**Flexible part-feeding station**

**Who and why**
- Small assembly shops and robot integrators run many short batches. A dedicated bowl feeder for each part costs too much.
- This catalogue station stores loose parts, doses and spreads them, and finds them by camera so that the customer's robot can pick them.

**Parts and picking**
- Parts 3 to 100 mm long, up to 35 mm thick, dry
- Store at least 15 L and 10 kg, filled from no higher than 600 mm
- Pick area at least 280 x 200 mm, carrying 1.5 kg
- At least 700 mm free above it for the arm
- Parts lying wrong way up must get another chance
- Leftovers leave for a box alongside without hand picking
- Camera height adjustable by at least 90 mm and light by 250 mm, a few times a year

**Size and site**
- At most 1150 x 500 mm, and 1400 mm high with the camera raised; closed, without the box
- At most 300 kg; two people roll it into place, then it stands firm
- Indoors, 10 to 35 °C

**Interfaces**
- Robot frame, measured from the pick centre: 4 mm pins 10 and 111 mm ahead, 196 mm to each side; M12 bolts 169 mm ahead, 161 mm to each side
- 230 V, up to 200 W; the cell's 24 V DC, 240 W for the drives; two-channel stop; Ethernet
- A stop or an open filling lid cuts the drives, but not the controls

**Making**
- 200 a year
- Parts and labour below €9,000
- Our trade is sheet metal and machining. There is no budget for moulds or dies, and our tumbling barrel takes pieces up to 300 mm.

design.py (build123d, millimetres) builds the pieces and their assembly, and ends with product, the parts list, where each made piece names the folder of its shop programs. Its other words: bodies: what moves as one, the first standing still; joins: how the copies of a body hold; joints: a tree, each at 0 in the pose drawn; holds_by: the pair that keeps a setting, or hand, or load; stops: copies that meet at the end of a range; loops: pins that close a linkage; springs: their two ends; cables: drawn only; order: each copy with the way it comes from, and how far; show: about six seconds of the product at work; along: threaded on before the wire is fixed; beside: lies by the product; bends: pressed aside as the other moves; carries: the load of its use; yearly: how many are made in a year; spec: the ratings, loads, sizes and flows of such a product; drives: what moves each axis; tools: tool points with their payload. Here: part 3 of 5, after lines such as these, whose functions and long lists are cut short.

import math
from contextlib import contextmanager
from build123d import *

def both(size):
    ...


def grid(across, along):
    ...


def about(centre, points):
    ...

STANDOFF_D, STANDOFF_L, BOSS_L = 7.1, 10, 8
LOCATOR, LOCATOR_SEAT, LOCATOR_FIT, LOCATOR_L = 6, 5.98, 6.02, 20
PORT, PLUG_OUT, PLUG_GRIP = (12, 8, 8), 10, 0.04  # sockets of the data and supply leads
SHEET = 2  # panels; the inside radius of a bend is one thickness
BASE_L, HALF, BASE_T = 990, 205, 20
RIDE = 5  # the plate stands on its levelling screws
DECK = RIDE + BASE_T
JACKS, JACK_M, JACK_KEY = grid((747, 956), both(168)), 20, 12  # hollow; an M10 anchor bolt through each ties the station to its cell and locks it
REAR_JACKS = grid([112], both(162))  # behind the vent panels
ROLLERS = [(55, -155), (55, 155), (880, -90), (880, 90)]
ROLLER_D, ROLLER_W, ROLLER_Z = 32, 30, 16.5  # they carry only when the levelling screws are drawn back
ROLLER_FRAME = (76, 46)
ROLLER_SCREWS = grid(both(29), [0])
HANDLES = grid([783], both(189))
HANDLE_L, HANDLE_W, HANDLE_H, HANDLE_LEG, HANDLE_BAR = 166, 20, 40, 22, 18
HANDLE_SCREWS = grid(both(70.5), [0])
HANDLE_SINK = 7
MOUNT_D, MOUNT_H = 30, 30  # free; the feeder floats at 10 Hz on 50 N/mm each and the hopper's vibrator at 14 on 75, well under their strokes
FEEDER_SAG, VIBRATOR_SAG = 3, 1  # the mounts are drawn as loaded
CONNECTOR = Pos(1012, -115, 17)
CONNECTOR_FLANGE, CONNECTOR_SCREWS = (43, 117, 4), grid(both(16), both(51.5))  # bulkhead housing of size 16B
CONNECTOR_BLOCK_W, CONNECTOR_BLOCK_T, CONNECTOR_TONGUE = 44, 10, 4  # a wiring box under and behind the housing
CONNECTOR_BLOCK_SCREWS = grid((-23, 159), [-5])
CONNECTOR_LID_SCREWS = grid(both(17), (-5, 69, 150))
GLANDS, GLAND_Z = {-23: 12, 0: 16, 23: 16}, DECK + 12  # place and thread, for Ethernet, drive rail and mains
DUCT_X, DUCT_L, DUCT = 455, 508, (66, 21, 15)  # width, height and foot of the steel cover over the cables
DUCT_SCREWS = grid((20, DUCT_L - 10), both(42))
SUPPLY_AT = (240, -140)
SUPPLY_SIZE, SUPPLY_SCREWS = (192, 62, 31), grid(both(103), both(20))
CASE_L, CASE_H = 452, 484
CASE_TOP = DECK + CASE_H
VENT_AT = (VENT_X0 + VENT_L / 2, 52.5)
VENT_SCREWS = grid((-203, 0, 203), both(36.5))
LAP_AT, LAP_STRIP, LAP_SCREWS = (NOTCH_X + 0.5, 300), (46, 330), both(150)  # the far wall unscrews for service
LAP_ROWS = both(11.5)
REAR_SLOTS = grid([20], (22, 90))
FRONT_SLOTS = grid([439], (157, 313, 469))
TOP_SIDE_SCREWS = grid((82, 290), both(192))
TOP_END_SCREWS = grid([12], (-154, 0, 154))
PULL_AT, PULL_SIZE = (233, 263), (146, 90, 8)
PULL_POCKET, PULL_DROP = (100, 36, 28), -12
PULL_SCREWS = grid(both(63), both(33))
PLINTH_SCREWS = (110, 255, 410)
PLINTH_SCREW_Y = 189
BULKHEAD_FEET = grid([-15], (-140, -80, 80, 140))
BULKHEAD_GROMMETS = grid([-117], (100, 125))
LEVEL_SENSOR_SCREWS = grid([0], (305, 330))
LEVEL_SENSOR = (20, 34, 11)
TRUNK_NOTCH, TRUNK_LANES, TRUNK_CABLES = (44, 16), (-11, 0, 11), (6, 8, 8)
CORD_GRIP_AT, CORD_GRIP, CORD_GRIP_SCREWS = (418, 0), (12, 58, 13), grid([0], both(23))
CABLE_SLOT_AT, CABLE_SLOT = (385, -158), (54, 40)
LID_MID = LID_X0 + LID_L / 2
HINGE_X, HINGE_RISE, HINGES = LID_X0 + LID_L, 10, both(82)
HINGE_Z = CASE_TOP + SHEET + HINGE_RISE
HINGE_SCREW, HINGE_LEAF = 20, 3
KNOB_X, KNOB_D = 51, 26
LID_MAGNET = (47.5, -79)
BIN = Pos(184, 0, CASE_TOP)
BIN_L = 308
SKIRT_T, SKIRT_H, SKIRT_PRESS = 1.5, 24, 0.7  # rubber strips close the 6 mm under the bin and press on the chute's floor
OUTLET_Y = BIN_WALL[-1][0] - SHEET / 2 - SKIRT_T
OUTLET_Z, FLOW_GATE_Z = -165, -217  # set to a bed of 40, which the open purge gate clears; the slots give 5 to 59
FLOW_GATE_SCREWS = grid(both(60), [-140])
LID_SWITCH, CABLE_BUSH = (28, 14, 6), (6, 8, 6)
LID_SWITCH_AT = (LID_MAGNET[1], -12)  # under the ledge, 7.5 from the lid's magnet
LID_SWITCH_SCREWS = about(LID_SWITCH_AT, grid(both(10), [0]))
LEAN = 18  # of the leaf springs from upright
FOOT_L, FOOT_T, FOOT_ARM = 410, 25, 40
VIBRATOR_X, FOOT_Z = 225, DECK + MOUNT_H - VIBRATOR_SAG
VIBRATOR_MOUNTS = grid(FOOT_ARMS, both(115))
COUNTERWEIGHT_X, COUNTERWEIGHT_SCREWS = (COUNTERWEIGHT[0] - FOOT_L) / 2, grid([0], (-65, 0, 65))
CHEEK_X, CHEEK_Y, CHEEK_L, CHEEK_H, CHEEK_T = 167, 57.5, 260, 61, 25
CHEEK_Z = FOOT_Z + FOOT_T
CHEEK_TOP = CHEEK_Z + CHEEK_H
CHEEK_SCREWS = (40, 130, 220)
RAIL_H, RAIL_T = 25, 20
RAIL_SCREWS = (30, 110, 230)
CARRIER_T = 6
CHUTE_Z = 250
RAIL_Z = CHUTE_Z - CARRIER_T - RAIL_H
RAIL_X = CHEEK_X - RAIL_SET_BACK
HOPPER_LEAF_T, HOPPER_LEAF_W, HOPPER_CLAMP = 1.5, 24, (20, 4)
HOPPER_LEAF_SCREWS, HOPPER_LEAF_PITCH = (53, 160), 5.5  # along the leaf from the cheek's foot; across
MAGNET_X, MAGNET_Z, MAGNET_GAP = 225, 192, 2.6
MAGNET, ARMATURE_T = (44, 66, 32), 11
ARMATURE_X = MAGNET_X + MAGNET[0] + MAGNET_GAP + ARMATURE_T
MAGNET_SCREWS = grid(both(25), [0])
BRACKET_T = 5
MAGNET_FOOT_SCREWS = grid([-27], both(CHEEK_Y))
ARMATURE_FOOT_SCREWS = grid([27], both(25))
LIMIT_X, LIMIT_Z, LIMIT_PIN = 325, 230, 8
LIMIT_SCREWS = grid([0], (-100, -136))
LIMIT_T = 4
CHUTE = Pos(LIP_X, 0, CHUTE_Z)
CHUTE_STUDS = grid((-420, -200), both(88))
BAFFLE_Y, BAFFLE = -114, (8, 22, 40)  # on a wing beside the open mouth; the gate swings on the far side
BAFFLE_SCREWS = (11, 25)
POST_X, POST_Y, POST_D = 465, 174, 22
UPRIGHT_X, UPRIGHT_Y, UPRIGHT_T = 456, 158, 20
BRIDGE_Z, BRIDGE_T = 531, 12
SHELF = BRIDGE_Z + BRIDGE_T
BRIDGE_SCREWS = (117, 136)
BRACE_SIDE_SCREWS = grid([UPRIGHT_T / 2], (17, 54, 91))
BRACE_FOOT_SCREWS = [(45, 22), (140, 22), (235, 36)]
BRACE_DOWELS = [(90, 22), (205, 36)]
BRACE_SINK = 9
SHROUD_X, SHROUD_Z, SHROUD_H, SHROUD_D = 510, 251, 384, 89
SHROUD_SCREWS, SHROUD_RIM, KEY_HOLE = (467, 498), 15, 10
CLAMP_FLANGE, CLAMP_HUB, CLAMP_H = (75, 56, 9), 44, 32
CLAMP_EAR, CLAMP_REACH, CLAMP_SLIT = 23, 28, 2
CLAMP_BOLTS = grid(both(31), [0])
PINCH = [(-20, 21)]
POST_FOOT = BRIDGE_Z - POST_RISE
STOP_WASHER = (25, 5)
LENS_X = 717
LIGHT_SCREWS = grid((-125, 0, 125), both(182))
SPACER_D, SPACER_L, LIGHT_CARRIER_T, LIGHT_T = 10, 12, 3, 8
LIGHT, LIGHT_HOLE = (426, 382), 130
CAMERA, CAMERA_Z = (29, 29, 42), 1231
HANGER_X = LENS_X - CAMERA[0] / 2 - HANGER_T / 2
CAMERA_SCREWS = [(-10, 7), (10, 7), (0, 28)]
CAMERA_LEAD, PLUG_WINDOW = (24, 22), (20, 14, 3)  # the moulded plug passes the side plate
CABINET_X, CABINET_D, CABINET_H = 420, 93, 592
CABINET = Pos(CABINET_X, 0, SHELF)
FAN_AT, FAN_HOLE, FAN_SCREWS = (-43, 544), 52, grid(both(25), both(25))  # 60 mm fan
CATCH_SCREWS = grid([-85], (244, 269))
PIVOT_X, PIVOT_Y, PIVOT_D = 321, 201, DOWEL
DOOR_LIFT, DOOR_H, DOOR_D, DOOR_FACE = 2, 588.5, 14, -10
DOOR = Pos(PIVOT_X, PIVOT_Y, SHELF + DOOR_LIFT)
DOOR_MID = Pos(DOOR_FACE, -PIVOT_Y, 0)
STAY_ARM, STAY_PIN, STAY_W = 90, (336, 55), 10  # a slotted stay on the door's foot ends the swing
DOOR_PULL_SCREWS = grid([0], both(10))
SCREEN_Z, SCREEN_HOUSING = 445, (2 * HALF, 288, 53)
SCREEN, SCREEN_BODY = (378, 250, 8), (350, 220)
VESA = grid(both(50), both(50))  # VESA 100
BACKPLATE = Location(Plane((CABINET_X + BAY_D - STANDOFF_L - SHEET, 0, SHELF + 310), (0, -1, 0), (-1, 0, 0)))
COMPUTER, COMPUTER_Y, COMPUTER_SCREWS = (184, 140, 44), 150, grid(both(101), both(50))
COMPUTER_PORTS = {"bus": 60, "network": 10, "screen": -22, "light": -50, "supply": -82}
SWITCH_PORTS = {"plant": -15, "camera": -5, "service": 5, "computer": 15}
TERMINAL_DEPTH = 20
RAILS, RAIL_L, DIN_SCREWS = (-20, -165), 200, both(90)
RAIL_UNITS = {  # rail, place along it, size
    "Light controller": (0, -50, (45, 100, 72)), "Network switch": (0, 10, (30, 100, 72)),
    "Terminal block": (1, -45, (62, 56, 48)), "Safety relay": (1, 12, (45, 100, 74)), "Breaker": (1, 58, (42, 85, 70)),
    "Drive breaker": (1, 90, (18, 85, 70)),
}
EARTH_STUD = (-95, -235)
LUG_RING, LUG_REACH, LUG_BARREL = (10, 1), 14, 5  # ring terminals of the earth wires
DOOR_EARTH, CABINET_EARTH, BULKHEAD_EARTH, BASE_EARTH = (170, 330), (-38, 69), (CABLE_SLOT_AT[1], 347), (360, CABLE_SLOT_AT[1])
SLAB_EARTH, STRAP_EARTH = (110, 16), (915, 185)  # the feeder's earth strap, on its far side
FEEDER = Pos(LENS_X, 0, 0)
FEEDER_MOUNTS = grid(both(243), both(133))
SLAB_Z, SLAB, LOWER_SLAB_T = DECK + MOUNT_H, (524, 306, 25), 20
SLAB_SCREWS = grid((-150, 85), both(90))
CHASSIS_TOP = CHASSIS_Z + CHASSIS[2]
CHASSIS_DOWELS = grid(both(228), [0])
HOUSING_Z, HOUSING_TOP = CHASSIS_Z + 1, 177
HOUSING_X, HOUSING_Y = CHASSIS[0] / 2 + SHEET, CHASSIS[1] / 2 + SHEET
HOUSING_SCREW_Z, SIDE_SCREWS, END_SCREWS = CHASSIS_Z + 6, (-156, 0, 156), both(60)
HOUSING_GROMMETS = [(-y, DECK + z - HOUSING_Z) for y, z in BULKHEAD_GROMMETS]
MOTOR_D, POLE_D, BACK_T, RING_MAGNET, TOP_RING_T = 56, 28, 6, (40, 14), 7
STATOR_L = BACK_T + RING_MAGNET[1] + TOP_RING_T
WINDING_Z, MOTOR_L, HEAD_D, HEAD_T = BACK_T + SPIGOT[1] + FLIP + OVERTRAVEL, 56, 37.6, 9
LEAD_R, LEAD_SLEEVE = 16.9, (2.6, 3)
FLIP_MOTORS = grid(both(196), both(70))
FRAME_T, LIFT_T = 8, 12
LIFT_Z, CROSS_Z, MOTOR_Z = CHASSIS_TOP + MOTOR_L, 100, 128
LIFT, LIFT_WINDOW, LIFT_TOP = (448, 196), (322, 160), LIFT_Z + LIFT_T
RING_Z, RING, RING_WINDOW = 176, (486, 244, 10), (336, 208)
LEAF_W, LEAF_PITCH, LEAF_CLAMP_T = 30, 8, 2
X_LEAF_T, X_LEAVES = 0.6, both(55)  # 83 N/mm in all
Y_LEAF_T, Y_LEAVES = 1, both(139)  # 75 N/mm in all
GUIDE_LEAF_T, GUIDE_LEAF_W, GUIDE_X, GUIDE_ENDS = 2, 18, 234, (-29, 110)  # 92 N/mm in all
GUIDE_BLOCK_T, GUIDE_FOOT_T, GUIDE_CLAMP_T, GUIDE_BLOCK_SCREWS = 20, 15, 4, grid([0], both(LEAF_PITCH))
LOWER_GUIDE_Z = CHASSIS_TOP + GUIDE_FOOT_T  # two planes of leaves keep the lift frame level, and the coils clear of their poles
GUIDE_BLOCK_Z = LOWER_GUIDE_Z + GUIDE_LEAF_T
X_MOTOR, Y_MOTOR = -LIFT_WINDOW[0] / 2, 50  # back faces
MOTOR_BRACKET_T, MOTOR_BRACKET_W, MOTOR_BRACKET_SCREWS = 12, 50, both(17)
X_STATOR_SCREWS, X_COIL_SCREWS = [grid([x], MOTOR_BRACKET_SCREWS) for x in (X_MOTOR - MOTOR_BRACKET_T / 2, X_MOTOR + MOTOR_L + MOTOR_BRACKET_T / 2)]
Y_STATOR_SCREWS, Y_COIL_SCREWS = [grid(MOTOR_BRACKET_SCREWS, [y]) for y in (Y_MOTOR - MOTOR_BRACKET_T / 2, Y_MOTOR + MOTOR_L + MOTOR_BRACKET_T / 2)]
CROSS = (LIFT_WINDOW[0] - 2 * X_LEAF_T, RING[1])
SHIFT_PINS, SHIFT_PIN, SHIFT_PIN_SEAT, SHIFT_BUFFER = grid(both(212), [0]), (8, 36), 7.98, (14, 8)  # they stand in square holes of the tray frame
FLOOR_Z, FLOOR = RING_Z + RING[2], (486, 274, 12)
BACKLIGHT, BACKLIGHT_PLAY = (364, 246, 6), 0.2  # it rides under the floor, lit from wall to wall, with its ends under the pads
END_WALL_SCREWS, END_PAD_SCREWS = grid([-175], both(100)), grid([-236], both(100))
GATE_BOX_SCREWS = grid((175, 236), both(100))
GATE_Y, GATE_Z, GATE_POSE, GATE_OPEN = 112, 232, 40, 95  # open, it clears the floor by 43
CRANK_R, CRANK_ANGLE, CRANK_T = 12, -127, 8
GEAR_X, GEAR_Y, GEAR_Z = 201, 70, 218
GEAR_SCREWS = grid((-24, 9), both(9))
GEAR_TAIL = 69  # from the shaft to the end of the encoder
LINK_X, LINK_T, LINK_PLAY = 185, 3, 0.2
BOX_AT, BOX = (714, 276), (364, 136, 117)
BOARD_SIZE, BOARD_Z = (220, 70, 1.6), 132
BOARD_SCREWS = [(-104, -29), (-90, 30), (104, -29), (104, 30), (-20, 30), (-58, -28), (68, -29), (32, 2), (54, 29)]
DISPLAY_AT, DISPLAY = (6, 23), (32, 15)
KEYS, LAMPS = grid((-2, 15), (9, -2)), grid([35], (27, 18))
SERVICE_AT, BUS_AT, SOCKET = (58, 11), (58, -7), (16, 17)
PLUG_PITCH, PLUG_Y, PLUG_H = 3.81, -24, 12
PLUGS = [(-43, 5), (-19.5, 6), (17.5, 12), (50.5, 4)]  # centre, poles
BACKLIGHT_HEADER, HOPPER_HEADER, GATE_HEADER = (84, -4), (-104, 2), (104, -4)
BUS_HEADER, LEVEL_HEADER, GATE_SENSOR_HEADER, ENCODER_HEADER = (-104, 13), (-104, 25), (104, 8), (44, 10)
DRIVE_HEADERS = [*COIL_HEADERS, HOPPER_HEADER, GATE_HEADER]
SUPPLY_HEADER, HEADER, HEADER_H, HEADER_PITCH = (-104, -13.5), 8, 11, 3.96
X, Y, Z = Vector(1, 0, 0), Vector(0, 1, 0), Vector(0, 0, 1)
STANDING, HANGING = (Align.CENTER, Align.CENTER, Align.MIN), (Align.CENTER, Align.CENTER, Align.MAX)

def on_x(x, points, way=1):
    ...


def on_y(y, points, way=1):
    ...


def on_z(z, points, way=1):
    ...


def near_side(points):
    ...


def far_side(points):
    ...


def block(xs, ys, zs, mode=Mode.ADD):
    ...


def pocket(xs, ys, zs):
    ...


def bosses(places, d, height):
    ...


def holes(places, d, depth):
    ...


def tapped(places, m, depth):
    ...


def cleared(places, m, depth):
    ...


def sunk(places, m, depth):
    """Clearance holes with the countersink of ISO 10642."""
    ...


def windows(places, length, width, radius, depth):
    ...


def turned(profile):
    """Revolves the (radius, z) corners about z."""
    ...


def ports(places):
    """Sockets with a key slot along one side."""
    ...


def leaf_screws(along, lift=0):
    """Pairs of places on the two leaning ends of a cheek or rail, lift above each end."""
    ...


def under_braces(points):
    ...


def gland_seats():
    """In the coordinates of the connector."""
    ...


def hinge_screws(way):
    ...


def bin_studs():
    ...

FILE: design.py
def make_cord_grip():
    with BuildPart() as grip:
        Box(*CORD_GRIP, align=STANDING)
        chamfer(grip.edges().group_by(Axis.Z)[-1], 1)
        for y, d in zip(TRUNK_LANES, TRUNK_CABLES):
            holes(on_x(CORD_GRIP[0] / 2, [(y, 5)]), d + 0.2, CORD_GRIP[0])
        cleared(on_z(CORD_GRIP[2], CORD_GRIP_SCREWS), 4, CORD_GRIP[2])
    return grip.part


# Bought units
def make_roller_frame():
    axle, cheek = ROLLER_Z - DECK, ROLLER_W / 2 + 4
    with BuildPart() as frame:
        Box(*ROLLER_FRAME, 4, align=STANDING)
        block(both(20), both(cheek), (axle - 6, 10))
        holes(on_y(ROLLER_W / 2 + 0.5, [(0, axle)]), ROLLER_D + 2, ROLLER_W + 1)
        bosses(on_y(-cheek, [(0, axle)]), 8, 2 * cheek)
        cleared(on_z(4, ROLLER_SCREWS), 5, 4)
    return frame.part


def make_roller_wheel():
    with BuildPart() as wheel:
        Cylinder(ROLLER_D / 2, ROLLER_W)
        fillet(wheel.edges().filter_by(GeomType.CIRCLE), 2)
        Cylinder(4.03, ROLLER_W, mode=Mode.SUBTRACT)
    return wheel.part


def make_rubber_mount(sag):
    with BuildPart() as mount:
        Cylinder(MOUNT_D / 2, MOUNT_H - sag, align=STANDING)
        Cylinder(4, 16, align=HANGING)
        tapped(on_z(MOUNT_H - sag, [(0, 0)]), 8, 12)
    return mount.part


HOUSING_H, HOOD_H = 30, 79


def make_connector_housing():
    length, width, t = CONNECTOR_FLANGE
    with BuildPart() as housing:
        with BuildSketch():
            RectangleRounded(length, width, 4)
        extrude(amount=t)
        with BuildSketch():
            RectangleRounded(36, 93, 4)
        extrude(amount=HOUSING_H)
        cleared(on_z(t, CONNECTOR_SCREWS), 4, t)
        windows(on_z(0, [(0, 0)], -1), 32, 82, 3, 10)  # room for the cores under the insert
    return housing.part


def make_connector_hood():
    with BuildPart() as hood:
        with BuildSketch(Plane.XY.offset(HOUSING_H)):
            RectangleRounded(41, 98, 3)
        with BuildSketch(Plane.XY.offset(HOUSING_H + HOOD_H)):
            RectangleRounded(44, 100, 3)
        loft()
        fillet(hood.edges().group_by(Axis.Z)[-1], 1.5)
        holes(on_y(-51, [(0, 83)], -1), 31, 6)
    return hood.part


def make_connector_lever():
    with BuildPart() as lever:
        with BuildSketch(Plane.XY.offset(HOUSING_H - 1)):
            with Locations((0, -47)):
                RectangleRounded(54, 26, 4)
            with Locations((0, -35)):
                Rectangle(42, 30, mode=Mode.SUBTRACT)
        extrude(amount=13)
        block(both(14), (-66, -59), (HOUSING_H + 6, HOUSING_H + 12))
        for side in both(1):
            block((side * 18, side * 24), (-42, -34), (HOUSING_H - 10, HOUSING_H - 1))
    return lever.part


def make_side_pull():
    length, height, proud = PULL_SIZE
    with BuildPart() as pull:
        with BuildSketch():
            RectangleRounded(length, height, 5)
        extrude(amount=proud)
        chamfer(pull.edges().group_by(Axis.Z)[-1], 3)
        with Locations((0, PULL_DROP, 0)):
            Box(PULL_POCKET[0] + 4, PULL_POCKET[1] + 4, PULL_POCKET[2] + 2 - proud, align=HANGING)
        windows(on_z(proud, [(0, PULL_DROP)]), *PULL_POCKET[:2], 1, PULL_POCKET[2])
        tapped(on_z(0, PULL_SCREWS, -1), 4, proud - 1)
    return pull.part


HINGE_W, BARREL, KNUCKLE = 63, 18, 31

def hinge_leaf(way):
    low = -HINGE_RISE
    block((way * (BARREL / 2 + 0.6), way * 32), both(HINGE_W / 2), (low, low + HINGE_LEAF))
    sunk(on_z(low + HINGE_LEAF, grid([way * HINGE_SCREW], both(HINGE_SCREW))), 4, HINGE_LEAF)


def make_hinge_fixed_leaf():
    with BuildPart() as leaf:
        hinge_leaf(1)
        for side in both(1):
            bosses(on_y(side * (KNUCKLE / 2 + 0.1), [(0, 0)], side), BARREL, (HINGE_W - KNUCKLE) / 2 - 0.1)
            block((1, BARREL / 2 + 1), (side * (KNUCKLE / 2 + 0.1), side * HINGE_W / 2), (-HINGE_RISE, -3))
            holes(on_y(side * HINGE_W / 2, [(0, 0)], side), 12, 0.6)
        bosses(on_y(-KNUCKLE / 2 - 1, [(0, 0)]), 8, KNUCKLE + 2)
    return leaf.part


def make_hinge_moving_leaf():
    with BuildPart() as leaf:
        hinge_leaf(-1)
        bosses(on_y(-KNUCKLE / 2, [(0, 0)]), BARREL, KNUCKLE)
        block((-BARREL / 2 - 1, -1), both(KNUCKLE / 2), (-HINGE_RISE, -3))
        holes(on_y(KNUCKLE / 2, [(0, 0)]), 8, KNUCKLE)
    return leaf.part


def make_ball_knob():
    with BuildPart() as knob:
        with Locations((0, 0, 11)):
            Sphere(KNOB_D / 2)
        split(bisect_by=Plane.XY)
        tapped(on_z(0, [(0, 0)], -1), 6, 12)
    return knob.part


def make_lid_magnet():
    with BuildPart() as magnet:
        Cylinder(4, 8, align=HANGING)
        tapped(on_z(0, [(0, 0)]), 3, 7)
    return magnet.part


def make_sensor(size, screws):
    """A sensor that lies on z = 0 and is screwed through its thickness."""
    with BuildPart() as sensor:
        Box(*size, align=STANDING)
        cleared(on_z(size[2], screws), 3, size[2])
    return sensor.part


def make_hopper_magnet():
    length, width, stack = MAGNET
    with BuildPart() as magnet:
        block((0, length), both(width / 2), both(stack / 2))
        for side in both(1):
            pocket((length - 3, length), (side * 11, side * 22), both(stack / 2))
        with BuildSketch(Plane.YZ.offset(11)):
            RectangleRounded(43, stack + 20, 8)
        extrude(amount=length - 14)
        tapped(on_x(0, MAGNET_SCREWS, -1), 5, 10)
    return magnet.part


def make_hopper_armature():
    with BuildPart() as armature:
        block((-ARMATURE_T, 0), both(MAGNET[1] / 2), both(MAGNET[2] / 2))
        tapped(on_x(0, MAGNET_SCREWS), 5, 9)
    return armature.part


def make_power_supply():
    with BuildPart() as supply:
        Box(SUPPLY_SIZE[0] + 26, SUPPLY_SIZE[1], 2, align=STANDING)
        Box(*SUPPLY_SIZE, align=STANDING)
        cleared(on_z(2, SUPPLY_SCREWS), 4, 2)
    return supply.part


def make_top_light():
    with BuildPart() as light:
        with BuildSketch():
            RectangleRounded(*LIGHT, 2)
            Circle(LIGHT_HOLE / 2, mode=Mode.SUBTRACT)
        extrude(amount=-LIGHT_T)
        tapped(on_z(0, LIGHT_SCREWS), 4, LIGHT_T)
    return light.part


def make_camera():
    with BuildPart() as camera:
        Box(*CAMERA, align=STANDING)
        chamfer(camera.edges().filter_by(Axis.Z), 1)
        holes(on_z(0, [(0, 0)], -1), 25.4, 4.5)  # C-mount
        tapped(on_x(-CAMERA[0] / 2, CAMERA_SCREWS, -1), 3, 5)
        ports(camera_port())
        bosses(on_z(CAMERA[2], [(-6, -6)]), 8, 5)  # socket for the trigger
    return camera.part


def make_lens():
    with BuildPart() as lens:
        turned([(0, 4), (12.7, 4), (12.7, 0), (16, 0), (16, -12), (20, -14), (21.5, -15), (21.5, -20), (20, -20), (20, -22), (21.5, -22), (21.5, -28), (20, -28), (20, -30), (21.5, -30), (21.5, -38), (18, -38), (17, -35), (0, -36)])
    return lens.part


def make_touch_screen():
    depth = SCREEN_HOUSING[2]
    with BuildPart() as screen:
        with BuildSketch(Plane.YZ.offset(-depth)):
            RectangleRounded(*SCREEN[:2], 8)
        extrude(amount=-SCREEN[2])
        chamfer(screen.edges().group_by(Axis.X)[0], 2)
        windows(on_x(-depth - SCREEN[2], [(0, 0)], -1), SCREEN[0] - 30, SCREEN[1] - 30, 1, 0.5)
        block((-depth, -depth / 2), both(SCREEN_BODY[0] / 2), both(SCREEN_BODY[1] / 2))
        block((-depth / 2, 0), both(70), both(62))
        tapped(on_x(0, VESA), 4, 10)
    return screen.part


def make_door_pull():
    with BuildPart() as pull:
        block((-8, 0), both(14), both(18))
        fillet(pull.edges().filter_by(Axis.X), 4)
        pocket((-4, 0), (6, 14), both(18))
        tapped(on_x(0, DOOR_PULL_SCREWS), 4, 7)
    return pull.part


def make_door_catch():
    reach = PIVOT_X + DOOR_FACE + SHEET - CABINET_X
    with BuildPart() as catch:
        block((reach + 18, -76), (0, 14), (236, 277))
        block((reach, -76), (5, 14), (242, 271))
        tapped(on_y(0, CATCH_SCREWS, -1), 3, 8)
    return catch.part


def make_fan():
    depth = 15
    with BuildPart() as fan:
        with BuildSketch():
            RectangleRounded(60, 60, 4)
            Circle(28.5, mode=Mode.SUBTRACT)
        extrude(amount=-depth)
        with BuildSketch():
            Circle(16)
            Circle(5, mode=Mode.SUBTRACT)
            with PolarLocations(21, 4, 15):
                Rectangle(19, 3, rotation=20)
        extrude(amount=-3)
        with Locations((0, 0, -1.5)):
            Cylinder(5, 1.5, align=HANGING)
        tapped(on_z(0, FAN_SCREWS), 3, depth)
    return fan.part


def make_fan_rotor():
    with BuildPart() as rotor:
        with Locations((0, 0, -3)):
            Cylinder(15, 11, align=HANGING)
        with Locations((0, 0, -9)), PolarLocations(20, 7):
            Box(13, 13, 1, rotation=(35, 0, 0))
    return rotor.part


def make_network_socket():
    with BuildPart() as socket:
        with BuildSketch():
            RegularPolygon(13.5, 6, major_radius=False)
        extrude(amount=5)
        Cylinder(11, 13, align=STANDING)
        Cylinder(11, 30, align=HANGING)
        pocket(both(6.5), (-6, 3), (1, 13))
        pocket(both(3), (3, 6), (1, 13))
    return socket.part


def make_reset_button():
    with BuildPart() as button:
        turned([(0, 1.5), (11, 1.5), (12.5, 0), (11, 0), (11, -30), (0, -30)])
    return button.part


def make_panel_nut():
    with BuildPart() as nut:
        with BuildSketch():
            RegularPolygon(13, 6, major_radius=False)
            Circle(11, mode=Mode.SUBTRACT)
        extrude(amount=4)
    return nut.part


def computer_ports():
    return on_y(-COMPUTER[1] / 2, grid(COMPUTER_PORTS.values(), [TERMINAL_DEPTH]), -1)


def switch_ports():
    return on_z(RAIL_UNITS["Network switch"][2][2], grid([0], SWITCH_PORTS.values()))


def camera_port():
    return on_y(CAMERA[1] / 2, [(HANGER_X + CAMERA_LEAD[0] - LENS_X, CAMERA_LEAD[1])])


def make_lead_plug():
    with BuildPart() as plug:
        Box(PORT[0] + PLUG_GRIP, *PORT[1:], align=HANGING)
        with Locations((0, 1)):
            Box(PORT[0] / 3, *PORT[1:], align=HANGING)
        Box(*PORT[:2], PLUG_OUT, align=STANDING)
        chamfer(plug.edges().group_by(Axis.Z)[-1], 1)
    return plug.part


def make_computer():
    length, width, height = COMPUTER
    with BuildPart() as computer:
        Box(length + 34, width - 16, 2, align=STANDING)
        Box(*COMPUTER, align=STANDING)
        with Locations((0, 0, height)), GridLocations(8, 0, 23, 1):
            Box(3, width, 11, align=STANDING)
        ports(computer_ports())
        cleared(on_z(2, COMPUTER_SCREWS), 4, 2)
    return computer.part


def make_din_rail():  # TS 35 x 7.5
    half = [(12.5, 1), (12.5, 7.5), (17.5, 7.5), (17.5, 6.5), (13.5, 6.5), (13.5, 0)]
    with BuildPart() as rail:
        with BuildSketch(Plane.YZ):
            Polygon(*[(-y, z) for y, z in half], *half[::-1], align=None)
        extrude(amount=RAIL_L / 2, both=True)
        cleared(on_z(1, grid(DIN_SCREWS, [0])), 4, 1)
    return rail.part


def make_rail_unit(width, height, depth, sockets=()):
    """A case that clips on the rail, with a stepped front and rows of terminals."""
    with BuildPart() as unit:
        block(both(width / 2), both(height / 2), (4, 0.7 * depth))
        block(both(width / 2), both(22.5), (0.7 * depth, depth))
        pocket(both(width / 2), both(17.5), (6.5, 7.5))
        pocket(both(width / 2), both(14), (4, 6.5))
        holes(on_z(0.7 * depth, grid([(k + 0.5) * 7.5 - width // 7.5 * 3.75 for k in range(int(width // 7.5))], both(height / 2 - 5))), 4, 3)
        if sockets:
            ports(sockets)
    return unit.part


def make_backlight():
    with BuildPart() as panel:
        with BuildSketch():
            RectangleRounded(*BACKLIGHT[:2], 6)
        extrude(amount=BACKLIGHT[2])
        cleared(on_z(BACKLIGHT[2], END_WALL_SCREWS + GATE_BOX_SCREWS[:2]), 4, BACKLIGHT[2])
    return panel.part


def make_gear_motor():
    with BuildPart() as motor:
        block((0, 25), (-31, 15), both(16))
        bosses(on_y(-31, [(12.5, 3)], -1), 24.4, GEAR_TAIL - 31)
        holes(on_x(0, [(0, 0)], -1), 6.04, 20)
        tapped(on_x(0, GEAR_SCREWS, -1), 3, 7)
    return motor.part


def make_gear_shaft():
    with BuildPart() as shaft:
        bosses(on_z(-19.9, [(0, 0)]), 6, 32.5)
        pocket((-3, -2.5), both(3), (3, 13))
    return shaft.part


def make_board_part(width, height, rise):
    """Display, sockets and headers: a case that stands on the board."""
    with BuildPart() as case:
        Box(width, height, rise, align=STANDING)
        windows(on_z(rise, [(0, 0)]), width - 2, height - 2, 0.3, 0.4)
    return case.part


def make_socket():
    with BuildPart() as socket:
        Box(*SOCKET, 11, align=STANDING)
        pocket(both(5.9), (-5, 2), (2, 11))
        pocket(both(3), (2, 5), (2, 11))
    return socket.part


def make_key():
    with BuildPart() as key:
        Box(6, 6, 4, align=STANDING)
        Cylinder(2.3, 11.5, align=STANDING)
    return key.part


def make_lamp():
    with BuildPart() as lamp:
        Cylinder(1.5, 11, align=STANDING)
        fillet(lamp.edges().sort_by(Axis.Z)[-1], 1.2)
    return lamp.part


def make_terminal_plug(poles):
    ways = [(k - (poles - 1) / 2) * PLUG_PITCH for k in range(poles)]
    with BuildPart() as plug:
        Box(poles * PLUG_PITCH + 1.2, PLUG_H, 22, align=STANDING)
        chamfer(plug.edges().filter_by(Axis.X).group_by(Axis.Z)[-1].sort_by(Axis.Y)[-1], 2.5)
        with Locations(*[(x, -2.5, 22) for x in ways]):
            Box(2.4, 3.5, 5, align=HANGING, mode=Mode.SUBTRACT)
        holes(on_y(PLUG_H / 2, grid(ways, [16])), 2.6, 2)
    return plug.part


def make_collection_box():
    length, width, height = BOX
    with BuildPart() as box:
        with BuildSketch():
            RectangleRounded(length, width, 14)
        extrude(amount=height)
        windows(on_z(height, [(0, 0)]), length - 6, width - 6, 11, height - 3)
    return box.part


# The station, in the order in which it goes together
PLACES, BODIES, JOINS, ORDER = {}, {"frame": []}, [], []
SPRINGS = []
_steps, _body = [ORDER], ["frame"]


def step(copies, way=None, travel=60, path=None):
    move = {"path": path} if path else {"from": [round(v, 4) for v in way], "travel": travel} if way else {}
    _steps[-1].append({"put": copies, **(move if _steps[-1] else {})})


def enter(piece, places):
    places = places if isinstance(places, list) else [places]
    known = PLACES.setdefault(piece, [])
    copies = [f"{piece}-{len(known) + k + 1}" for k in range(len(places))]
    known.extend(places)
    BODIES.setdefault(_body[-1], []).extend(copies)
    return copies


def put(piece, places, way=Z, travel=60, path=None, join=None):
    """Sets copies of a piece in their places; join is (other copy, kind)."""
    copies = enter(piece, places)
    step(copies, way, travel, path)
    if join:
        JOINS.extend([copy, *join] for copy in copies)
    return copies[0]


def fit(piece, places, travel=20, join=None, way=1):
    """Sets copies that come in along their own z, those of one direction in one step."""
    sets = {}
    for place in places:
        sets.setdefault(tuple(round(v, 4) + 0 for v in Plane(place).z_dir * way), []).append(place)
    return [put(piece, some, heading, travel, join=join) for heading, some in sets.items()][0]


def screws(kind, m, length, places, room=5):
    fit(f"{kind} screw M{m}x{length}", places, length + room)


def nuts(m, places, sheet):
    fit(f"Clinch nut M{m}", places, 5, (sheet, "press"))


@contextmanager
def bench(name, way=Z, travel=60, path=None):
    """What is put inside is built aside and goes in as one."""
    _steps.append([])
    yield
    steps = _steps.pop()
    _steps[-1].append({"group": name, "steps": steps})
    step(["@" + name], way, travel, path)


@contextmanager
def moving(body):
    _body.append(body)
    yield
    _body.pop()


def spring(copy, start, end):
    SPRINGS.append({"copy": copy, "from": [start[0], list(start[1].position)], "to": [end[0], list(end[1].position)]})


def facing(side, x, y, z):
    """Place of a flat piece that stands upright, its top face toward side in y."""
    return Location(Plane((x, y, z), X * -side, Y * side))


# The places of the earth lugs; the wire leaves each along its x. The coat is masked under them.
EARTHS = {
    "backplate": BACKPLATE * Pos(*EARTH_STUD, 0),
    "cabinet": CABINET * Pos(*CABINET_EARTH, SHEET),
    "door": DOOR * DOOR_MID * on_x(SHEET, [DOOR_EARTH])[0] * Rot(0, 0, -90),
    "bulkhead": Pos(CASE_L, 0, DECK) * on_x(-SHEET, [BULKHEAD_EARTH], -1)[0] * Rot(0, 0, -90),
    "base": Pos(*BASE_EARTH, DECK),
    "strap": Pos(*STRAP_EARTH, DECK) * Rot(0, 0, 180),
    "feeder": FEEDER * Pos(0, 0, SLAB_Z) * on_y(SLAB[1] / 2, [SLAB_EARTH])[0],
}


def earth_stud(name, sheet):
    fit("Clinch stud M5x16", [EARTHS[name] * Pos(0, 0, -SHEET)], join=(sheet, "press"), way=-1)
    fit("Earth lug", [EARTHS[name]])
    fit("Lock nut M5", [EARTHS[name] * Pos(0, 0, LUG_RING[1])])


def earth_screw(name):
    fit("Earth lug", [EARTHS[name]], 10)
    screws("Cap", 5, 12, [EARTHS[name] * Pos(0, 0, LUG_RING[1])])


def build_base():
    base = Pos(0, 0, RIDE)
    plate = put("Base plate", base)
    fit(f"Dowel {LOCATOR}x{LOCATOR_L}", on_z(DECK + 8 - LOCATOR_L, under_braces(BRACE_DOWELS)), join=(plate, "press"))
    fit("Levelling screw", on_z(DECK, JACKS + REAR_JACKS), 30)
    for k, (x, y) in enumerate(ROLLERS, 1):
        frame = enter("Roller frame", Pos(x, y, DECK))
        with moving(f"roller {k}"):
            step(frame + enter("Roller wheel", Pos(x, y, ROLLER_Z) * Rot(90, 0, 0)), Z, 40)
    screws("Button", 5, 16, on_z(DECK + 4, [p for at in ROLLERS for p in about(at, ROLLER_SCREWS)]))
    fit("Rubber mount", FEEDER * on_z(DECK, FEEDER_MOUNTS), 25)
    fit("Mount seat", FEEDER * on_z(SLAB_Z - FEEDER_SAG, FEEDER_MOUNTS))
    fit("Hopper mount", on_z(DECK, about((VIBRATOR_X, 0), VIBRATOR_MOUNTS)), 25)
    put("Cable duct", Pos(DUCT_X, 0, DECK))
    screws("Button", 4, 10, on_z(DECK + SHEET, about((DUCT_X, 0), DUCT_SCREWS)))
    put("Base handle", [Pos(x, y, DECK) for x, y in HANDLES])
    screws("Cap", 6, 45, on_z(DECK + HANDLE_H - HANDLE_SINK, [p for at in HANDLES for p in about(at, HANDLE_SCREWS)]))
    put("Power supply", Pos(*SUPPLY_AT, DECK))
    screws("Cap", 4, 10, on_z(DECK + 2, about(SUPPLY_AT, SUPPLY_SCREWS)))
    earth_screw("base")
    earth_screw("strap")
    put("Cord grip", Pos(*CORD_GRIP_AT, DECK))
    screws("Cap", 4, 20, on_z(DECK + CORD_GRIP[2], about(CORD_GRIP_AT, CORD_GRIP_SCREWS)))
    for side, piece in ((-1, "Brace near"), (1, "Brace far")):
        put(piece, Pos(UPRIGHT_X, side * HALF, DECK))
    screws("Sunk", 8, 35, on_z(RIDE, under_braces(BRACE_FOOT_SCREWS), -1))
    slab = FEEDER * Pos(0, 0, SLAB_Z)
    with bench("slab", Z, 120):
        upper = put("Upper slab", slab)
        fit(f"Dowel {LOCATOR}x{LOCATOR_L}", slab * on_z(SLAB[2] + 8 - LOCATOR_L, CHASSIS_DOWELS), join=(upper, "press"))
        put("Lower slab", [slab * Pos(0, 0, -LOWER_SLAB_T / 2) * Rot(turn, 0, 0) for turn in (0, 180)], -Z)
        screws("Sunk", 8, 40, slab * on_z(SLAB[2], SLAB_SCREWS))
        earth_screw("feeder")
    screws("Sunk", 8, 35, slab * on_z(SLAB[2], FEEDER_MOUNTS))


def build_connector():
    with bench("connector", X):
        put("Connector block", CONNECTOR)
        for seat, m in zip(gland_seats(), GLANDS.values()):
            fit(f"Gland M{m}", [CONNECTOR * seat])
        put("Connector housing", CONNECTOR)
        screws("Cap", 4, 10, CONNECTOR * on_z(CONNECTOR_FLANGE[2], CONNECTOR_SCREWS))
        step(enter("Connector hood", CONNECTOR) + enter("Connector lever", [CONNECTOR, CONNECTOR * Rot(0, 0, 180)]), Z)
        put("Connector lid", CONNECTOR * Pos(0, 0, -CONNECTOR_BLOCK_T), -Z)
        screws("Sunk", 3, 8, CONNECTOR * on_z(-CONNECTOR_BLOCK_T - SHEET, CONNECTOR_LID_SCREWS, -1))
    screws("Cap", 5, 55, CONNECTOR * on_x(CONNECTOR_BLOCK_W / 2, CONNECTOR_BLOCK_SCREWS))


def build_bulkhead():
    case, front = Pos(0, 0, DECK), Pos(CASE_L, 0, DECK)
    with bench("bulkhead", Z, 260):
        bulkhead = put("Bulkhead", front)
        for side in both(1):
            nuts(4, case * on_y(side * (HALF - 2 * SHEET), FRONT_SLOTS, -side), bulkhead)
        nuts(3, front * on_x(0, LEVEL_SENSOR_SCREWS), bulkhead)
        fit("Grommet", front * on_x(0, BULKHEAD_GROMMETS), join=(bulkhead, "snap"))
        earth_stud("bulkhead", bulkhead)
        put("Cable clamp", front, -Z, 25)
        fit("Level sensor", front * on_x(-SHEET, [(0, sum(z for _, z in LEVEL_SENSOR_SCREWS) / 2)], -1))
        screws("Cap", 3, 16, front * on_x(-SHEET - LEVEL_SENSOR[2], LEVEL_SENSOR_SCREWS, -1))
    screws("Button", 5, 12, front * on_z(SHEET, BULKHEAD_FEET))


def build_vibrator():
    # Its screws go in with thread locker, which the joins leave out
    foot, carrier = Pos(VIBRATOR_X, 0, FOOT_Z), Pos(RAIL_X, 0, CHUTE_Z - CARRIER_T)
    cheeks = [Pos(CHEEK_X, y, CHEEK_Z) for y in both(CHEEK_Y)]
    low, high = HOPPER_LEAF_SCREWS
    leaves = [(cheek * Pos(x, 0, 0) * Rot(0, -LEAN, 0), way) for cheek in cheeks for x, way in ((0, -1), (CHEEK_L, 1))]
    along_leaf = Plane(leaves[0][0]).z_dir

    def clamp_ends(at):
        fit("Hopper leaf clamp", [end * on_x(way * HOPPER_LEAF_T, [(0, at)], way)[0] for end, way in leaves])
        screws("Cap", 4, 16, [cheek * p for cheek in cheeks for p in leaf_screws(at, HOPPER_LEAF_T + HOPPER_CLAMP[1])])

    with bench("vibrator", path=[[0, 0, 3], [-150, 0, 0], [0, 0, 500]]):
        put("Vibrator foot", foot)
        put("Vibrator cheek", cheeks)
        screws("Sunk", 8, 40, [cheek * p for cheek in cheeks for p in on_z(-FOOT_T, grid(CHEEK_SCREWS, [0]), -1)])
        with bench("hopper magnet"):
            put("Magnet bracket", Pos(MAGNET_X, 0, CHEEK_TOP))
            put("Hopper magnet", Pos(MAGNET_X, 0, MAGNET_Z), X)
            screws("Cap", 5, 12, on_x(MAGNET_X - BRACKET_T, about((0, MAGNET_Z), MAGNET_SCREWS), -1))
        screws("Cap", 6, 16, on_z(CHEEK_TOP + BRACKET_T, about((MAGNET_X, 0), MAGNET_FOOT_SCREWS)))
        for end, way in leaves:
            middle = end * Pos(way * HOPPER_LEAF_T / 2, 0, 0)
            spring(put("Hopper leaf", middle * Pos(0, 0, low), X * way), ("frame", middle * Pos(0, 0, low)), ("chute", middle * Pos(0, 0, high)))
        clamp_ends(low)
        with moving("chute"):
            for side in both(1):
                with bench(f"rail {side:+}", along_leaf):
                    rail = put("Vibrator rail", Pos(RAIL_X, side * CHEEK_Y, RAIL_Z))
                    fit("Limit pin", on_y(side * (CHEEK_Y + RAIL_T / 2), [(LIMIT_X, LIMIT_Z)], side), join=(rail, "press"))
            clamp_ends(high)
            with bench("carrier", Z, 90):
                put("Chute carrier", carrier)
                with bench("armature", -Z):
                    put("Armature bracket", Pos(ARMATURE_X, 0, CHUTE_Z - CARRIER_T))
                    put("Hopper armature", Pos(ARMATURE_X, 0, MAGNET_Z), -X)
                    screws("Cap", 5, 12, on_x(ARMATURE_X + BRACKET_T, about((0, MAGNET_Z), MAGNET_SCREWS)))
                screws("Sunk", 5, 12, on_z(CHUTE_Z, about((ARMATURE_X, 0), ARMATURE_FOOT_SCREWS)))
            screws("Sunk", 6, 20, carrier * on_z(CARRIER_T, grid(RAIL_SCREWS, both(CHEEK_Y))))
        for side in both(1):
            face = side * (CHEEK_Y + CHEEK_T / 2)
            put("Limit plate", Pos(LIMIT_X, face + side * LIMIT_T / 2, LIMIT_Z), Y * side)
            screws("Button", 6, 16, on_y(face + side * LIMIT_T, about((LIMIT_X, LIMIT_Z), LIMIT_SCREWS), side))
        weight = foot * Pos(COUNTERWEIGHT_X, 0, FOOT_T)
        put("Counterweight", weight)
        screws("Sunk", 8, 40, weight * on_z(-FOOT_T, COUNTERWEIGHT_SCREWS, -1))
        with moving("chute"):
            with bench("chute"):
                chute = put("Chute", CHUTE)
                fit("Clinch stud M5x16", CHUTE * on_z(SHEET, CHUTE_STUDS, -1), join=(chute, "press"), way=-1)
                nuts(3, CHUTE * on_x(-SHEET, grid([BAFFLE_Y], BAFFLE_SCREWS), -1), chute)
            fit("Lock nut M5", CHUTE * on_z(-CARRIER_T, CHUTE_STUDS, -1))
    screws("Sunk", 8, 35, foot * on_z(FOOT_T, VIBRATOR_MOUNTS))


def fit_side_pull(side):
    face = side * HALF
    put("Side pull", facing(side, PULL_AT[0], face, DECK + PULL_AT[1]), Y * side)
    screws("Button", 4, 8, on_y(face - side * SHEET, about((PULL_AT[0], DECK + PULL_AT[1]), PULL_SCREWS), -side))


def build_enclosure():
    case, top = Pos(0, 0, DECK), Pos(0, 0, CASE_TOP)
    for side, piece in ((-1, "Plinth near"), (1, "Plinth far")):
        with bench(piece.lower(), Y * side):
            plinth = put(piece, Pos(0, side * (HALF - SHEET), DECK))
            nuts(4, case * on_y(side * (HALF - 2 * SHEET), about(VENT_AT, VENT_SCREWS) + REAR_SLOTS, -side), plinth)
    screws("Button", 5, 12, on_z(DECK + SHEET, grid(PLINTH_SCREWS, both(PLINTH_SCREW_Y))))
    with bench("walls", Z, 500):
        wrap = put("Wall wrap", case)
        nuts(4, on_z(CASE_TOP - SHEET, near_side(TOP_SIDE_SCREWS) + TOP_END_SCREWS, -1), wrap)
        fit_side_pull(-1)
        with bench("lap strip", -Y):
            lap = case * facing(-1, LAP_AT[0], HALF - SHEET, LAP_AT[1])
            nuts(4, lap * on_z(SHEET, grid(LAP_ROWS, LAP_SCREWS)), put("Lap strip", lap))
        screws("Button", 4, 8, case * on_y(HALF, about(LAP_AT, grid(LAP_ROWS[:1], LAP_SCREWS))))
    for side in both(1):
        screws("Button", 4, 8, case * on_y(side * HALF, REAR_SLOTS + FRONT_SLOTS * (side < 0), side))
        put("Vent panel", facing(side, VENT_AT[0], side * (HALF - SHEET), DECK + VENT_AT[1]), Y * side)
        screws("Button", 4, 8, case * on_y(side * HALF, about(VENT_AT, VENT_SCREWS), side))
    with bench("top", Z, 280):
        cover = put("Top cover", top)
        nuts(4, top * on_z(0, hinge_screws(1), -1), cover)
        fit("Slot trim", top * on_z(SHEET, [CABLE_SLOT_AT]), join=(cover, "snap"))
        fit("Clinch stud M4x10", top * on_z(SHEET, bin_studs(), -1), join=(cover, "press"), way=-1)
        with bench("bin", -Z):
            rear, end = BIN * Pos(-BIN_L / 2 - SHEET, 0, 0), BIN * Pos(BIN_L / 2, 0, 0)
            back = put("Bin rear", rear)
            nuts(3, rear * on_x(0, LID_SWITCH_SCREWS, -1), back)
            sides = [put("Bin side", BIN * Rot(0, 0, turn), X, join=(back, "weld")) for turn in (0, 180)]  # TIG
            mouth = put("Bin front", end, X)
            JOINS.extend([mouth, side, "weld"] for side in sides)
            nuts(5, end * on_x(SHEET, FLOW_GATE_SCREWS), mouth)
            hem = CHUTE_Z + SHEET - SKIRT_PRESS
            for side, wall in zip((1, -1), sides):
                put("Side skirt", facing(side, BIN.position.X, side * OUTLET_Y, hem), -Z, join=(wall, "glue"))
            put("Rear skirt", on_x(BIN.position.X - BIN_L / 2, [(0, hem)]), -Z, join=(back, "glue"))
            put("Flow gate", end * Location(Plane((0, 0, FLOW_GATE_Z), -Y, -X)), -X)
            screws("Button", 5, 8, end * on_x(-SHEET, FLOW_GATE_SCREWS, -1))
            fit("Cable bush", rear * on_x(SHEET, [LID_SWITCH_AT], -1), join=(back, "press"))
            fit("Lid switch", rear * on_x(SHEET, [LID_SWITCH_AT]))
            screws("Button", 3, 10, rear * on_x(SHEET + LID_SWITCH[2], LID_SWITCH_SCREWS))
        fit("Lock nut M4", top * on_z(-SHEET, bin_studs(), -1))
    screws("Button", 4, 8, top * on_z(SHEET, near_side(TOP_SIDE_SCREWS) + TOP_END_SCREWS))
    with bench("lid"), moving("lid"):
        lid = put("Lid", Pos(LID_MID, 0, CASE_TOP))
        nuts(4, top * on_z(0, hinge_screws(-1), -1), lid)
        put("Lid window", Pos(LID_MID, 0, CASE_TOP), -Z, join=(lid, "glue"))
        put("Ball knob", top * Pos(KNOB_X, 0, SHEET))
        screws("Button", 6, 12, top * on_z(0, [(KNOB_X, 0)], -1))
        put("Lid magnet", top * Pos(*LID_MAGNET, 0), -Z)
        screws("Cap", 3, 8, top * on_z(SHEET, [LID_MAGNET]))
    for y in HINGES:
        fixed = enter("Hinge fixed leaf", Pos(HINGE_X, y, HINGE_Z))
        with moving("lid"):
            step(fixed + enter("Hinge moving leaf", Pos(HINGE_X, y, HINGE_Z)), Z)
    screws("Sunk", 4, 8, top * on_z(SHEET + HINGE_LEAF, hinge_screws(1)))
    with moving("lid"):
        screws("Sunk", 4, 8, top * on_z(SHEET + HINGE_LEAF, hinge_screws(-1)))


def close_far_wall():
    with bench("far wall", Y):
        far = put("Far wall", Pos(0, HALF, DECK))
        nuts(4, on_z(CASE_TOP - SHEET, far_side(TOP_SIDE_SCREWS), -1), far)
        fit_side_pull(1)
    screws("Button", 4, 8, Pos(0, 0, DECK) * on_y(HALF, FRONT_SLOTS + about(LAP_AT, grid(LAP_ROWS[1:], LAP_SCREWS))) + on_z(CASE_TOP + SHEET, far_side(TOP_SIDE_SCREWS)))


def fit_clamp(side, z, upward, bolt, slit=1):
    """A post clamp whose flange face lies at z; its slit faces outward (1) or inward (-1), its screw the tray."""
    hand = -slit * side * (1 if upward else -1)
    place = Pos(POST_X, side * POST_Y, z) * Rot(0 if upward else 180, 0, 0)
    clamp = put("Right clamp" if hand > 0 else "Left clamp", place, Z if upward else -Z)
    screws("Button", 6, bolt, place * on_z(CLAMP_FLANGE[2], CLAMP_BOLTS))
    screws("Cap", 5, 20, place * on_x(CLAMP_EAR / 2, [(hand * y, z) for y, z in PINCH]))
    return clamp


def post_ends(z, way):
    return on_z(z, grid([POST_X], both(POST_Y)), way)


def fit_stop_washers(ends):
    fit("Stop washer", ends)
    screws("Sunk", 6, 16, [end * Pos(0, 0, STOP_WASHER[1]) for end in ends])


def build_portal():
    middle = UPRIGHT_X + UPRIGHT_T / 2
    for side in both(1):
        put("Upright", Pos(middle, side * UPRIGHT_Y, DECK) * Rot(0, 0, 90 - 90 * side), Z, 520)
        screws("Cap", 8, 30, on_y(side * (HALF - BRACE_SINK), about((UPRIGHT_X, DECK), BRACE_SIDE_SCREWS), side))
    with bench("bridge", Z, 150):
        bridge = put("Bridge", Pos(POST_X, 0, BRIDGE_Z))
        put("Lower door pin", Pos(PIVOT_X, PIVOT_Y, SHELF), join=(bridge, "press"))
        put("Stay pin", Pos(*STAY_PIN, SHELF), join=(bridge, "press"))
        for side in both(1):
            fit_clamp(side, SHELF, True, 20, -1)
        with moving("camera"):
            put("Post", [Pos(POST_X, y, POST_FOOT) for y in both(POST_Y)], Z, 180)
            fit_stop_washers(post_ends(POST_FOOT, -1))
    screws("Sunk", 8, 25, on_z(SHELF, [(middle, side * y) for y in BRIDGE_SCREWS for side in both(1)]))
    put("Shroud", Pos(SHROUD_X, 0, SHROUD_Z), X, 100)
    for side in both(1):
        screws("Button", 4, 10, on_y(side * HALF, grid(SHROUD_SCREWS, [BRIDGE_Z + BRIDGE_T / 2]), side))
    with moving("chute"):
        with bench("baffle", X):
            baffle = put("Baffle", CHUTE * Pos(0, BAFFLE_Y, 0))
            fit("Dowel 4x45", CHUTE * on_z(BAFFLE[2] - 8, [(BAFFLE[0] / 2, BAFFLE_Y)]), join=(baffle, "press"))
        screws("Sunk", 3, 12, CHUTE * on_x(BAFFLE[0], grid([BAFFLE_Y], BAFFLE_SCREWS)))


def fit_stator(place, way, travel=40):
    with bench(f"stator {len(PLACES.get('Pole piece', [])) + 1}", way, travel):
        pole = put("Pole piece", place)
        magnet = fit("Ring magnet", [place * Pos(0, 0, BACK_T)], 30, (pole, "glue"))
        fit("Top ring", [place * Pos(0, 0, STATOR_L - TOP_RING_T)], join=(magnet, "glue"))

def fit_coil(place, way, travel=20):
    with bench(f"coil {len(PLACES.get('Coil former', [])) + 1}", way, travel):
        former = put("Coil former", place * Pos(0, 0, WINDING_Z))
        fit("Voice coil", [place * Pos(0, 0, WINDING_Z)], 25, (former, "glue"), -1)


def clamp_leaves(places):
    fit("Leaf clamp", places, 8)
    screws("Button", 3, 10, [place * p for place in places for p in on_z(LEAF_CLAMP_T, grid(both(LEAF_PITCH), [0]))])


def clamp_guides(places, length=16):
    fit("Guide clamp", places, 8)
    screws("Button", 4, length, [place * p for place in places for p in on_z(GUIDE_CLAMP_T, GUIDE_BLOCK_SCREWS)])


def guide_ends(end, z, way=1):
    """The two moving (0) or fixed (1) ends of the guide leaves."""
    return FEEDER * on_z(z, grid(both(GUIDE_X), [GUIDE_ENDS[end]]), way)


def fit_guides():
    def leaves(piece, z, way):
        for free, fixed in zip(guide_ends(0, z), guide_ends(1, z)):
            middle = Pos(0, 0, GUIDE_LEAF_T / 2)
            spring(put(piece, free, way), ("frame", fixed * middle), ("lift frame", free * middle))

    put("Guide leg", guide_ends(0, GUIDE_BLOCK_Z), -Z)
    screws("Sunk", 3, 20, guide_ends(0, LIFT_TOP))
    leaves("Upper guide leaf", LIFT_TOP, Z)
    clamp_guides(guide_ends(0, LIFT_TOP + GUIDE_LEAF_T), 30)
    with moving("frame"):
        put("Guide block", guide_ends(1, GUIDE_BLOCK_Z), -Z)
        clamp_guides(guide_ends(1, LIFT_TOP + GUIDE_LEAF_T))
    leaves("Lower guide leaf", LOWER_GUIDE_Z, -Z)
    clamp_guides(guide_ends(0, LOWER_GUIDE_Z, -1))


def build_shaker():
    """Cross frame, lift frame and tray frame with their leaves and motors."""
    low, middle, high = CROSS_Z + FRAME_T / 2, LIFT_Z + FRAME_T / 2, RING_Z + RING[2] / 2
    x_motor, y_motor = FEEDER * on_x(X_MOTOR, [(0, MOTOR_Z)])[0] * Rot(0, 0, -90), FEEDER * on_y(Y_MOTOR, [(0, MOTOR_Z)])[0] * Rot(0, 0, 90)
    x_faces = lambda x, z, way: [FEEDER * p for side in both(1) for p in on_x(side * x, grid(X_LEAVES, [z]), side * way)]
    y_faces = lambda y, z: [FEEDER * p for side in both(1) for p in on_y(side * y, grid(Y_LEAVES, [z]), side)]
    centre_screw = lambda motor, z, way: screws("Sunk", 6, 20, motor * on_z(z + way * MOTOR_BRACKET_T, [(0, 0)], way))
    with moving("cross frame"):
        put("Cross frame", FEEDER * Pos(0, 0, CROSS_Z))
        for side, y in grid(both(1), X_LEAVES):
            foot = FEEDER * Location(Plane((side * CROSS[0] / 2, y, low), Y * side, X * side))
            spring(fit("X leaf", [foot]), ("cross frame", foot * Pos(0, 0, X_LEAF_T / 2)), ("lift frame", foot * Pos(0, middle - low, X_LEAF_T / 2)))
        clamp_leaves(x_faces(LIFT_WINDOW[0] / 2, low, 1))
    with moving("lift frame"):
        with bench("lift frame", Z, 80):
            lift = put("Lift frame", FEEDER * Pos(0, 0, LIFT_Z))
            for x, y in SHIFT_PINS:
                top = RING_Z + (RING[2] + SHIFT_BUFFER[1]) / 2
                pin = put("Dowel 8x36", FEEDER * Pos(x, y, top - SHIFT_PIN[1]), join=(lift, "press"))
                put("Shift buffer", FEEDER * Pos(x, y, top - SHIFT_BUFFER[1]), join=(pin, "glue"))
            for x, y in FLIP_MOTORS:
                fit_coil(FEEDER * Pos(x, y, CHASSIS_TOP), -Z)
            screws("Sunk", 6, 20, FEEDER * on_z(LIFT_TOP, FLIP_MOTORS))
            for k, lead in enumerate(about((0, -LEAD_R), FLIP_MOTORS), 1):
                fit("Lead sleeve", FEEDER * on_z(LIFT_Z - HEAD_T, [lead]), join=(f"Coil former-{k}", "press"))
            with bench("X stator", -Z):
                put("Motor bracket", FEEDER * Pos(X_MOTOR, 0, LIFT_Z) * Rot(180, 0, 0))
                fit_stator(x_motor, X)
                centre_screw(x_motor, 0, -1)
            screws("Sunk", 4, 20, FEEDER * on_z(LIFT_TOP, X_STATOR_SCREWS))
            fit_guides()
        clamp_leaves(x_faces(CROSS[0] / 2, middle, -1))
    with moving("cross frame"):
        fit_coil(x_motor, X)
        put("Motor bracket", FEEDER * Pos(X_MOTOR + MOTOR_L, 0, CROSS_Z + FRAME_T) * Rot(0, 0, 180))
        centre_screw(x_motor, MOTOR_L, 1)
        with bench("Y stator"):
            put("Motor bracket", FEEDER * Pos(0, Y_MOTOR, CROSS_Z + FRAME_T) * Rot(0, 0, 90))
            fit_stator(y_motor, Y)
            centre_screw(y_motor, 0, -1)
        screws("Sunk", 4, 16, FEEDER * on_z(CROSS_Z, X_COIL_SCREWS + Y_STATOR_SCREWS, -1))
        for side, x in grid(both(1), Y_LEAVES):
            foot = FEEDER * facing(side, x, side * RING[1] / 2, low)
            spring(fit("Y leaf", [foot]), ("cross frame", foot * Pos(0, 0, Y_LEAF_T / 2)), ("tray", foot * Pos(0, high - low, Y_LEAF_T / 2)))
        clamp_leaves(y_faces(RING[1] / 2 + Y_LEAF_T, low))
    with moving("tray"):
        fit_coil(y_motor, Y)
        put("Motor hanger", FEEDER * Pos(0, Y_MOTOR + MOTOR_L, RING_Z) * Rot(0, 0, -90) * Rot(180, 0, 0), Z, 90)
        centre_screw(y_motor, MOTOR_L, 1)
        put("Tray frame", FEEDER * Pos(0, 0, RING_Z))
        clamp_leaves(y_faces(RING[1] / 2 + Y_LEAF_T, high))
        screws("Sunk", 4, 20, FEEDER * on_z(FLOOR_Z, Y_COIL_SCREWS))


BOARD_FACE = SHEET - HOUSING_Y + BOSS_L
BOARD_TOP = FEEDER * facing(-1, 0, BOARD_FACE, BOARD_Z)
BOARD = BOARD_TOP * Pos(0, 0, -BOARD_SIZE[2])


def screw_side_panel(side):
    screws("Button", 3, 8, FEEDER * on_y(side * HOUSING_Y, grid(SIDE_SCREWS, [HOUSING_SCREW_Z]), side))


def build_housing():
    # All leads are plugged to the board before the front panel shuts; the four that leave the feeder hang out of its grommets
    for side, piece in ((-1, "Cable panel"), (1, "End panel")):
        place = FEEDER * Pos(side * HOUSING_X, 0, HOUSING_Z) * Rot(0, 0, 90 - 90 * side)
        if side < 0:
            with bench("cable panel", -X):
                panel = put(piece, place)
                fit("Grommet", place * on_x(0, HOUSING_GROMMETS), join=(panel, "snap"))
        else:
            put(piece, place, X)
        screws("Button", 3, 8, FEEDER * on_x(side * HOUSING_X, grid(END_SCREWS, [HOUSING_SCREW_Z]), side))
    with bench("front panel", -Y):
        panel = put("Front panel", FEEDER * facing(-1, 0, SHEET - HOUSING_Y, BOARD_Z))
        fit("Weld boss", BOARD_TOP * on_z(BOSS_L, BOARD_SCREWS, -1), join=(panel, "weld"))  # capacitor discharge, which leaves the face unmarked
        with bench("driver board", Y):
            soldered = (put("Driver board", BOARD), "solder")
            for piece, points in (("Display", [DISPLAY_AT]), ("Key", KEYS), ("Lamp", LAMPS), ("Service socket", [SERVICE_AT]), ("Bus socket", [BUS_AT]), *[(f"Terminal plug {poles}", [(x, PLUG_Y)]) for x, poles in PLUGS]):
                fit(piece, BOARD_TOP * on_z(0, points), join=soldered)
            for piece, points in (("Drive header", DRIVE_HEADERS), ("Sensor header", [LEVEL_HEADER, GATE_SENSOR_HEADER]), ("Supply header", [SUPPLY_HEADER]),
                                  ("Bus header", [BUS_HEADER]), ("Encoder header", [ENCODER_HEADER]), ("Backlight header", [BACKLIGHT_HEADER])):
                fit(piece, BOARD * on_z(0, points, -1), join=soldered)
        screws("Button", 3, 8, BOARD * on_z(0, BOARD_SCREWS, -1))
    screw_side_panel(-1)


GATE = FEEDER * Pos(0, GATE_Y, GATE_Z) * Rot(GATE_POSE, 0, 0)
CRANK_FACE = LINK_X + LINK_T + LINK_PLAY
CRANK_TURN = math.radians(CRANK_ANGLE + GATE_POSE)
CRANK_END = (GEAR_Y + CRANK_R * math.cos(CRANK_TURN), GEAR_Z + CRANK_R * math.sin(CRANK_TURN))
LEVER_END = (CRANK_END[0] + GATE_Y - GEAR_Y, CRANK_END[1] + GATE_Z - GEAR_Z)
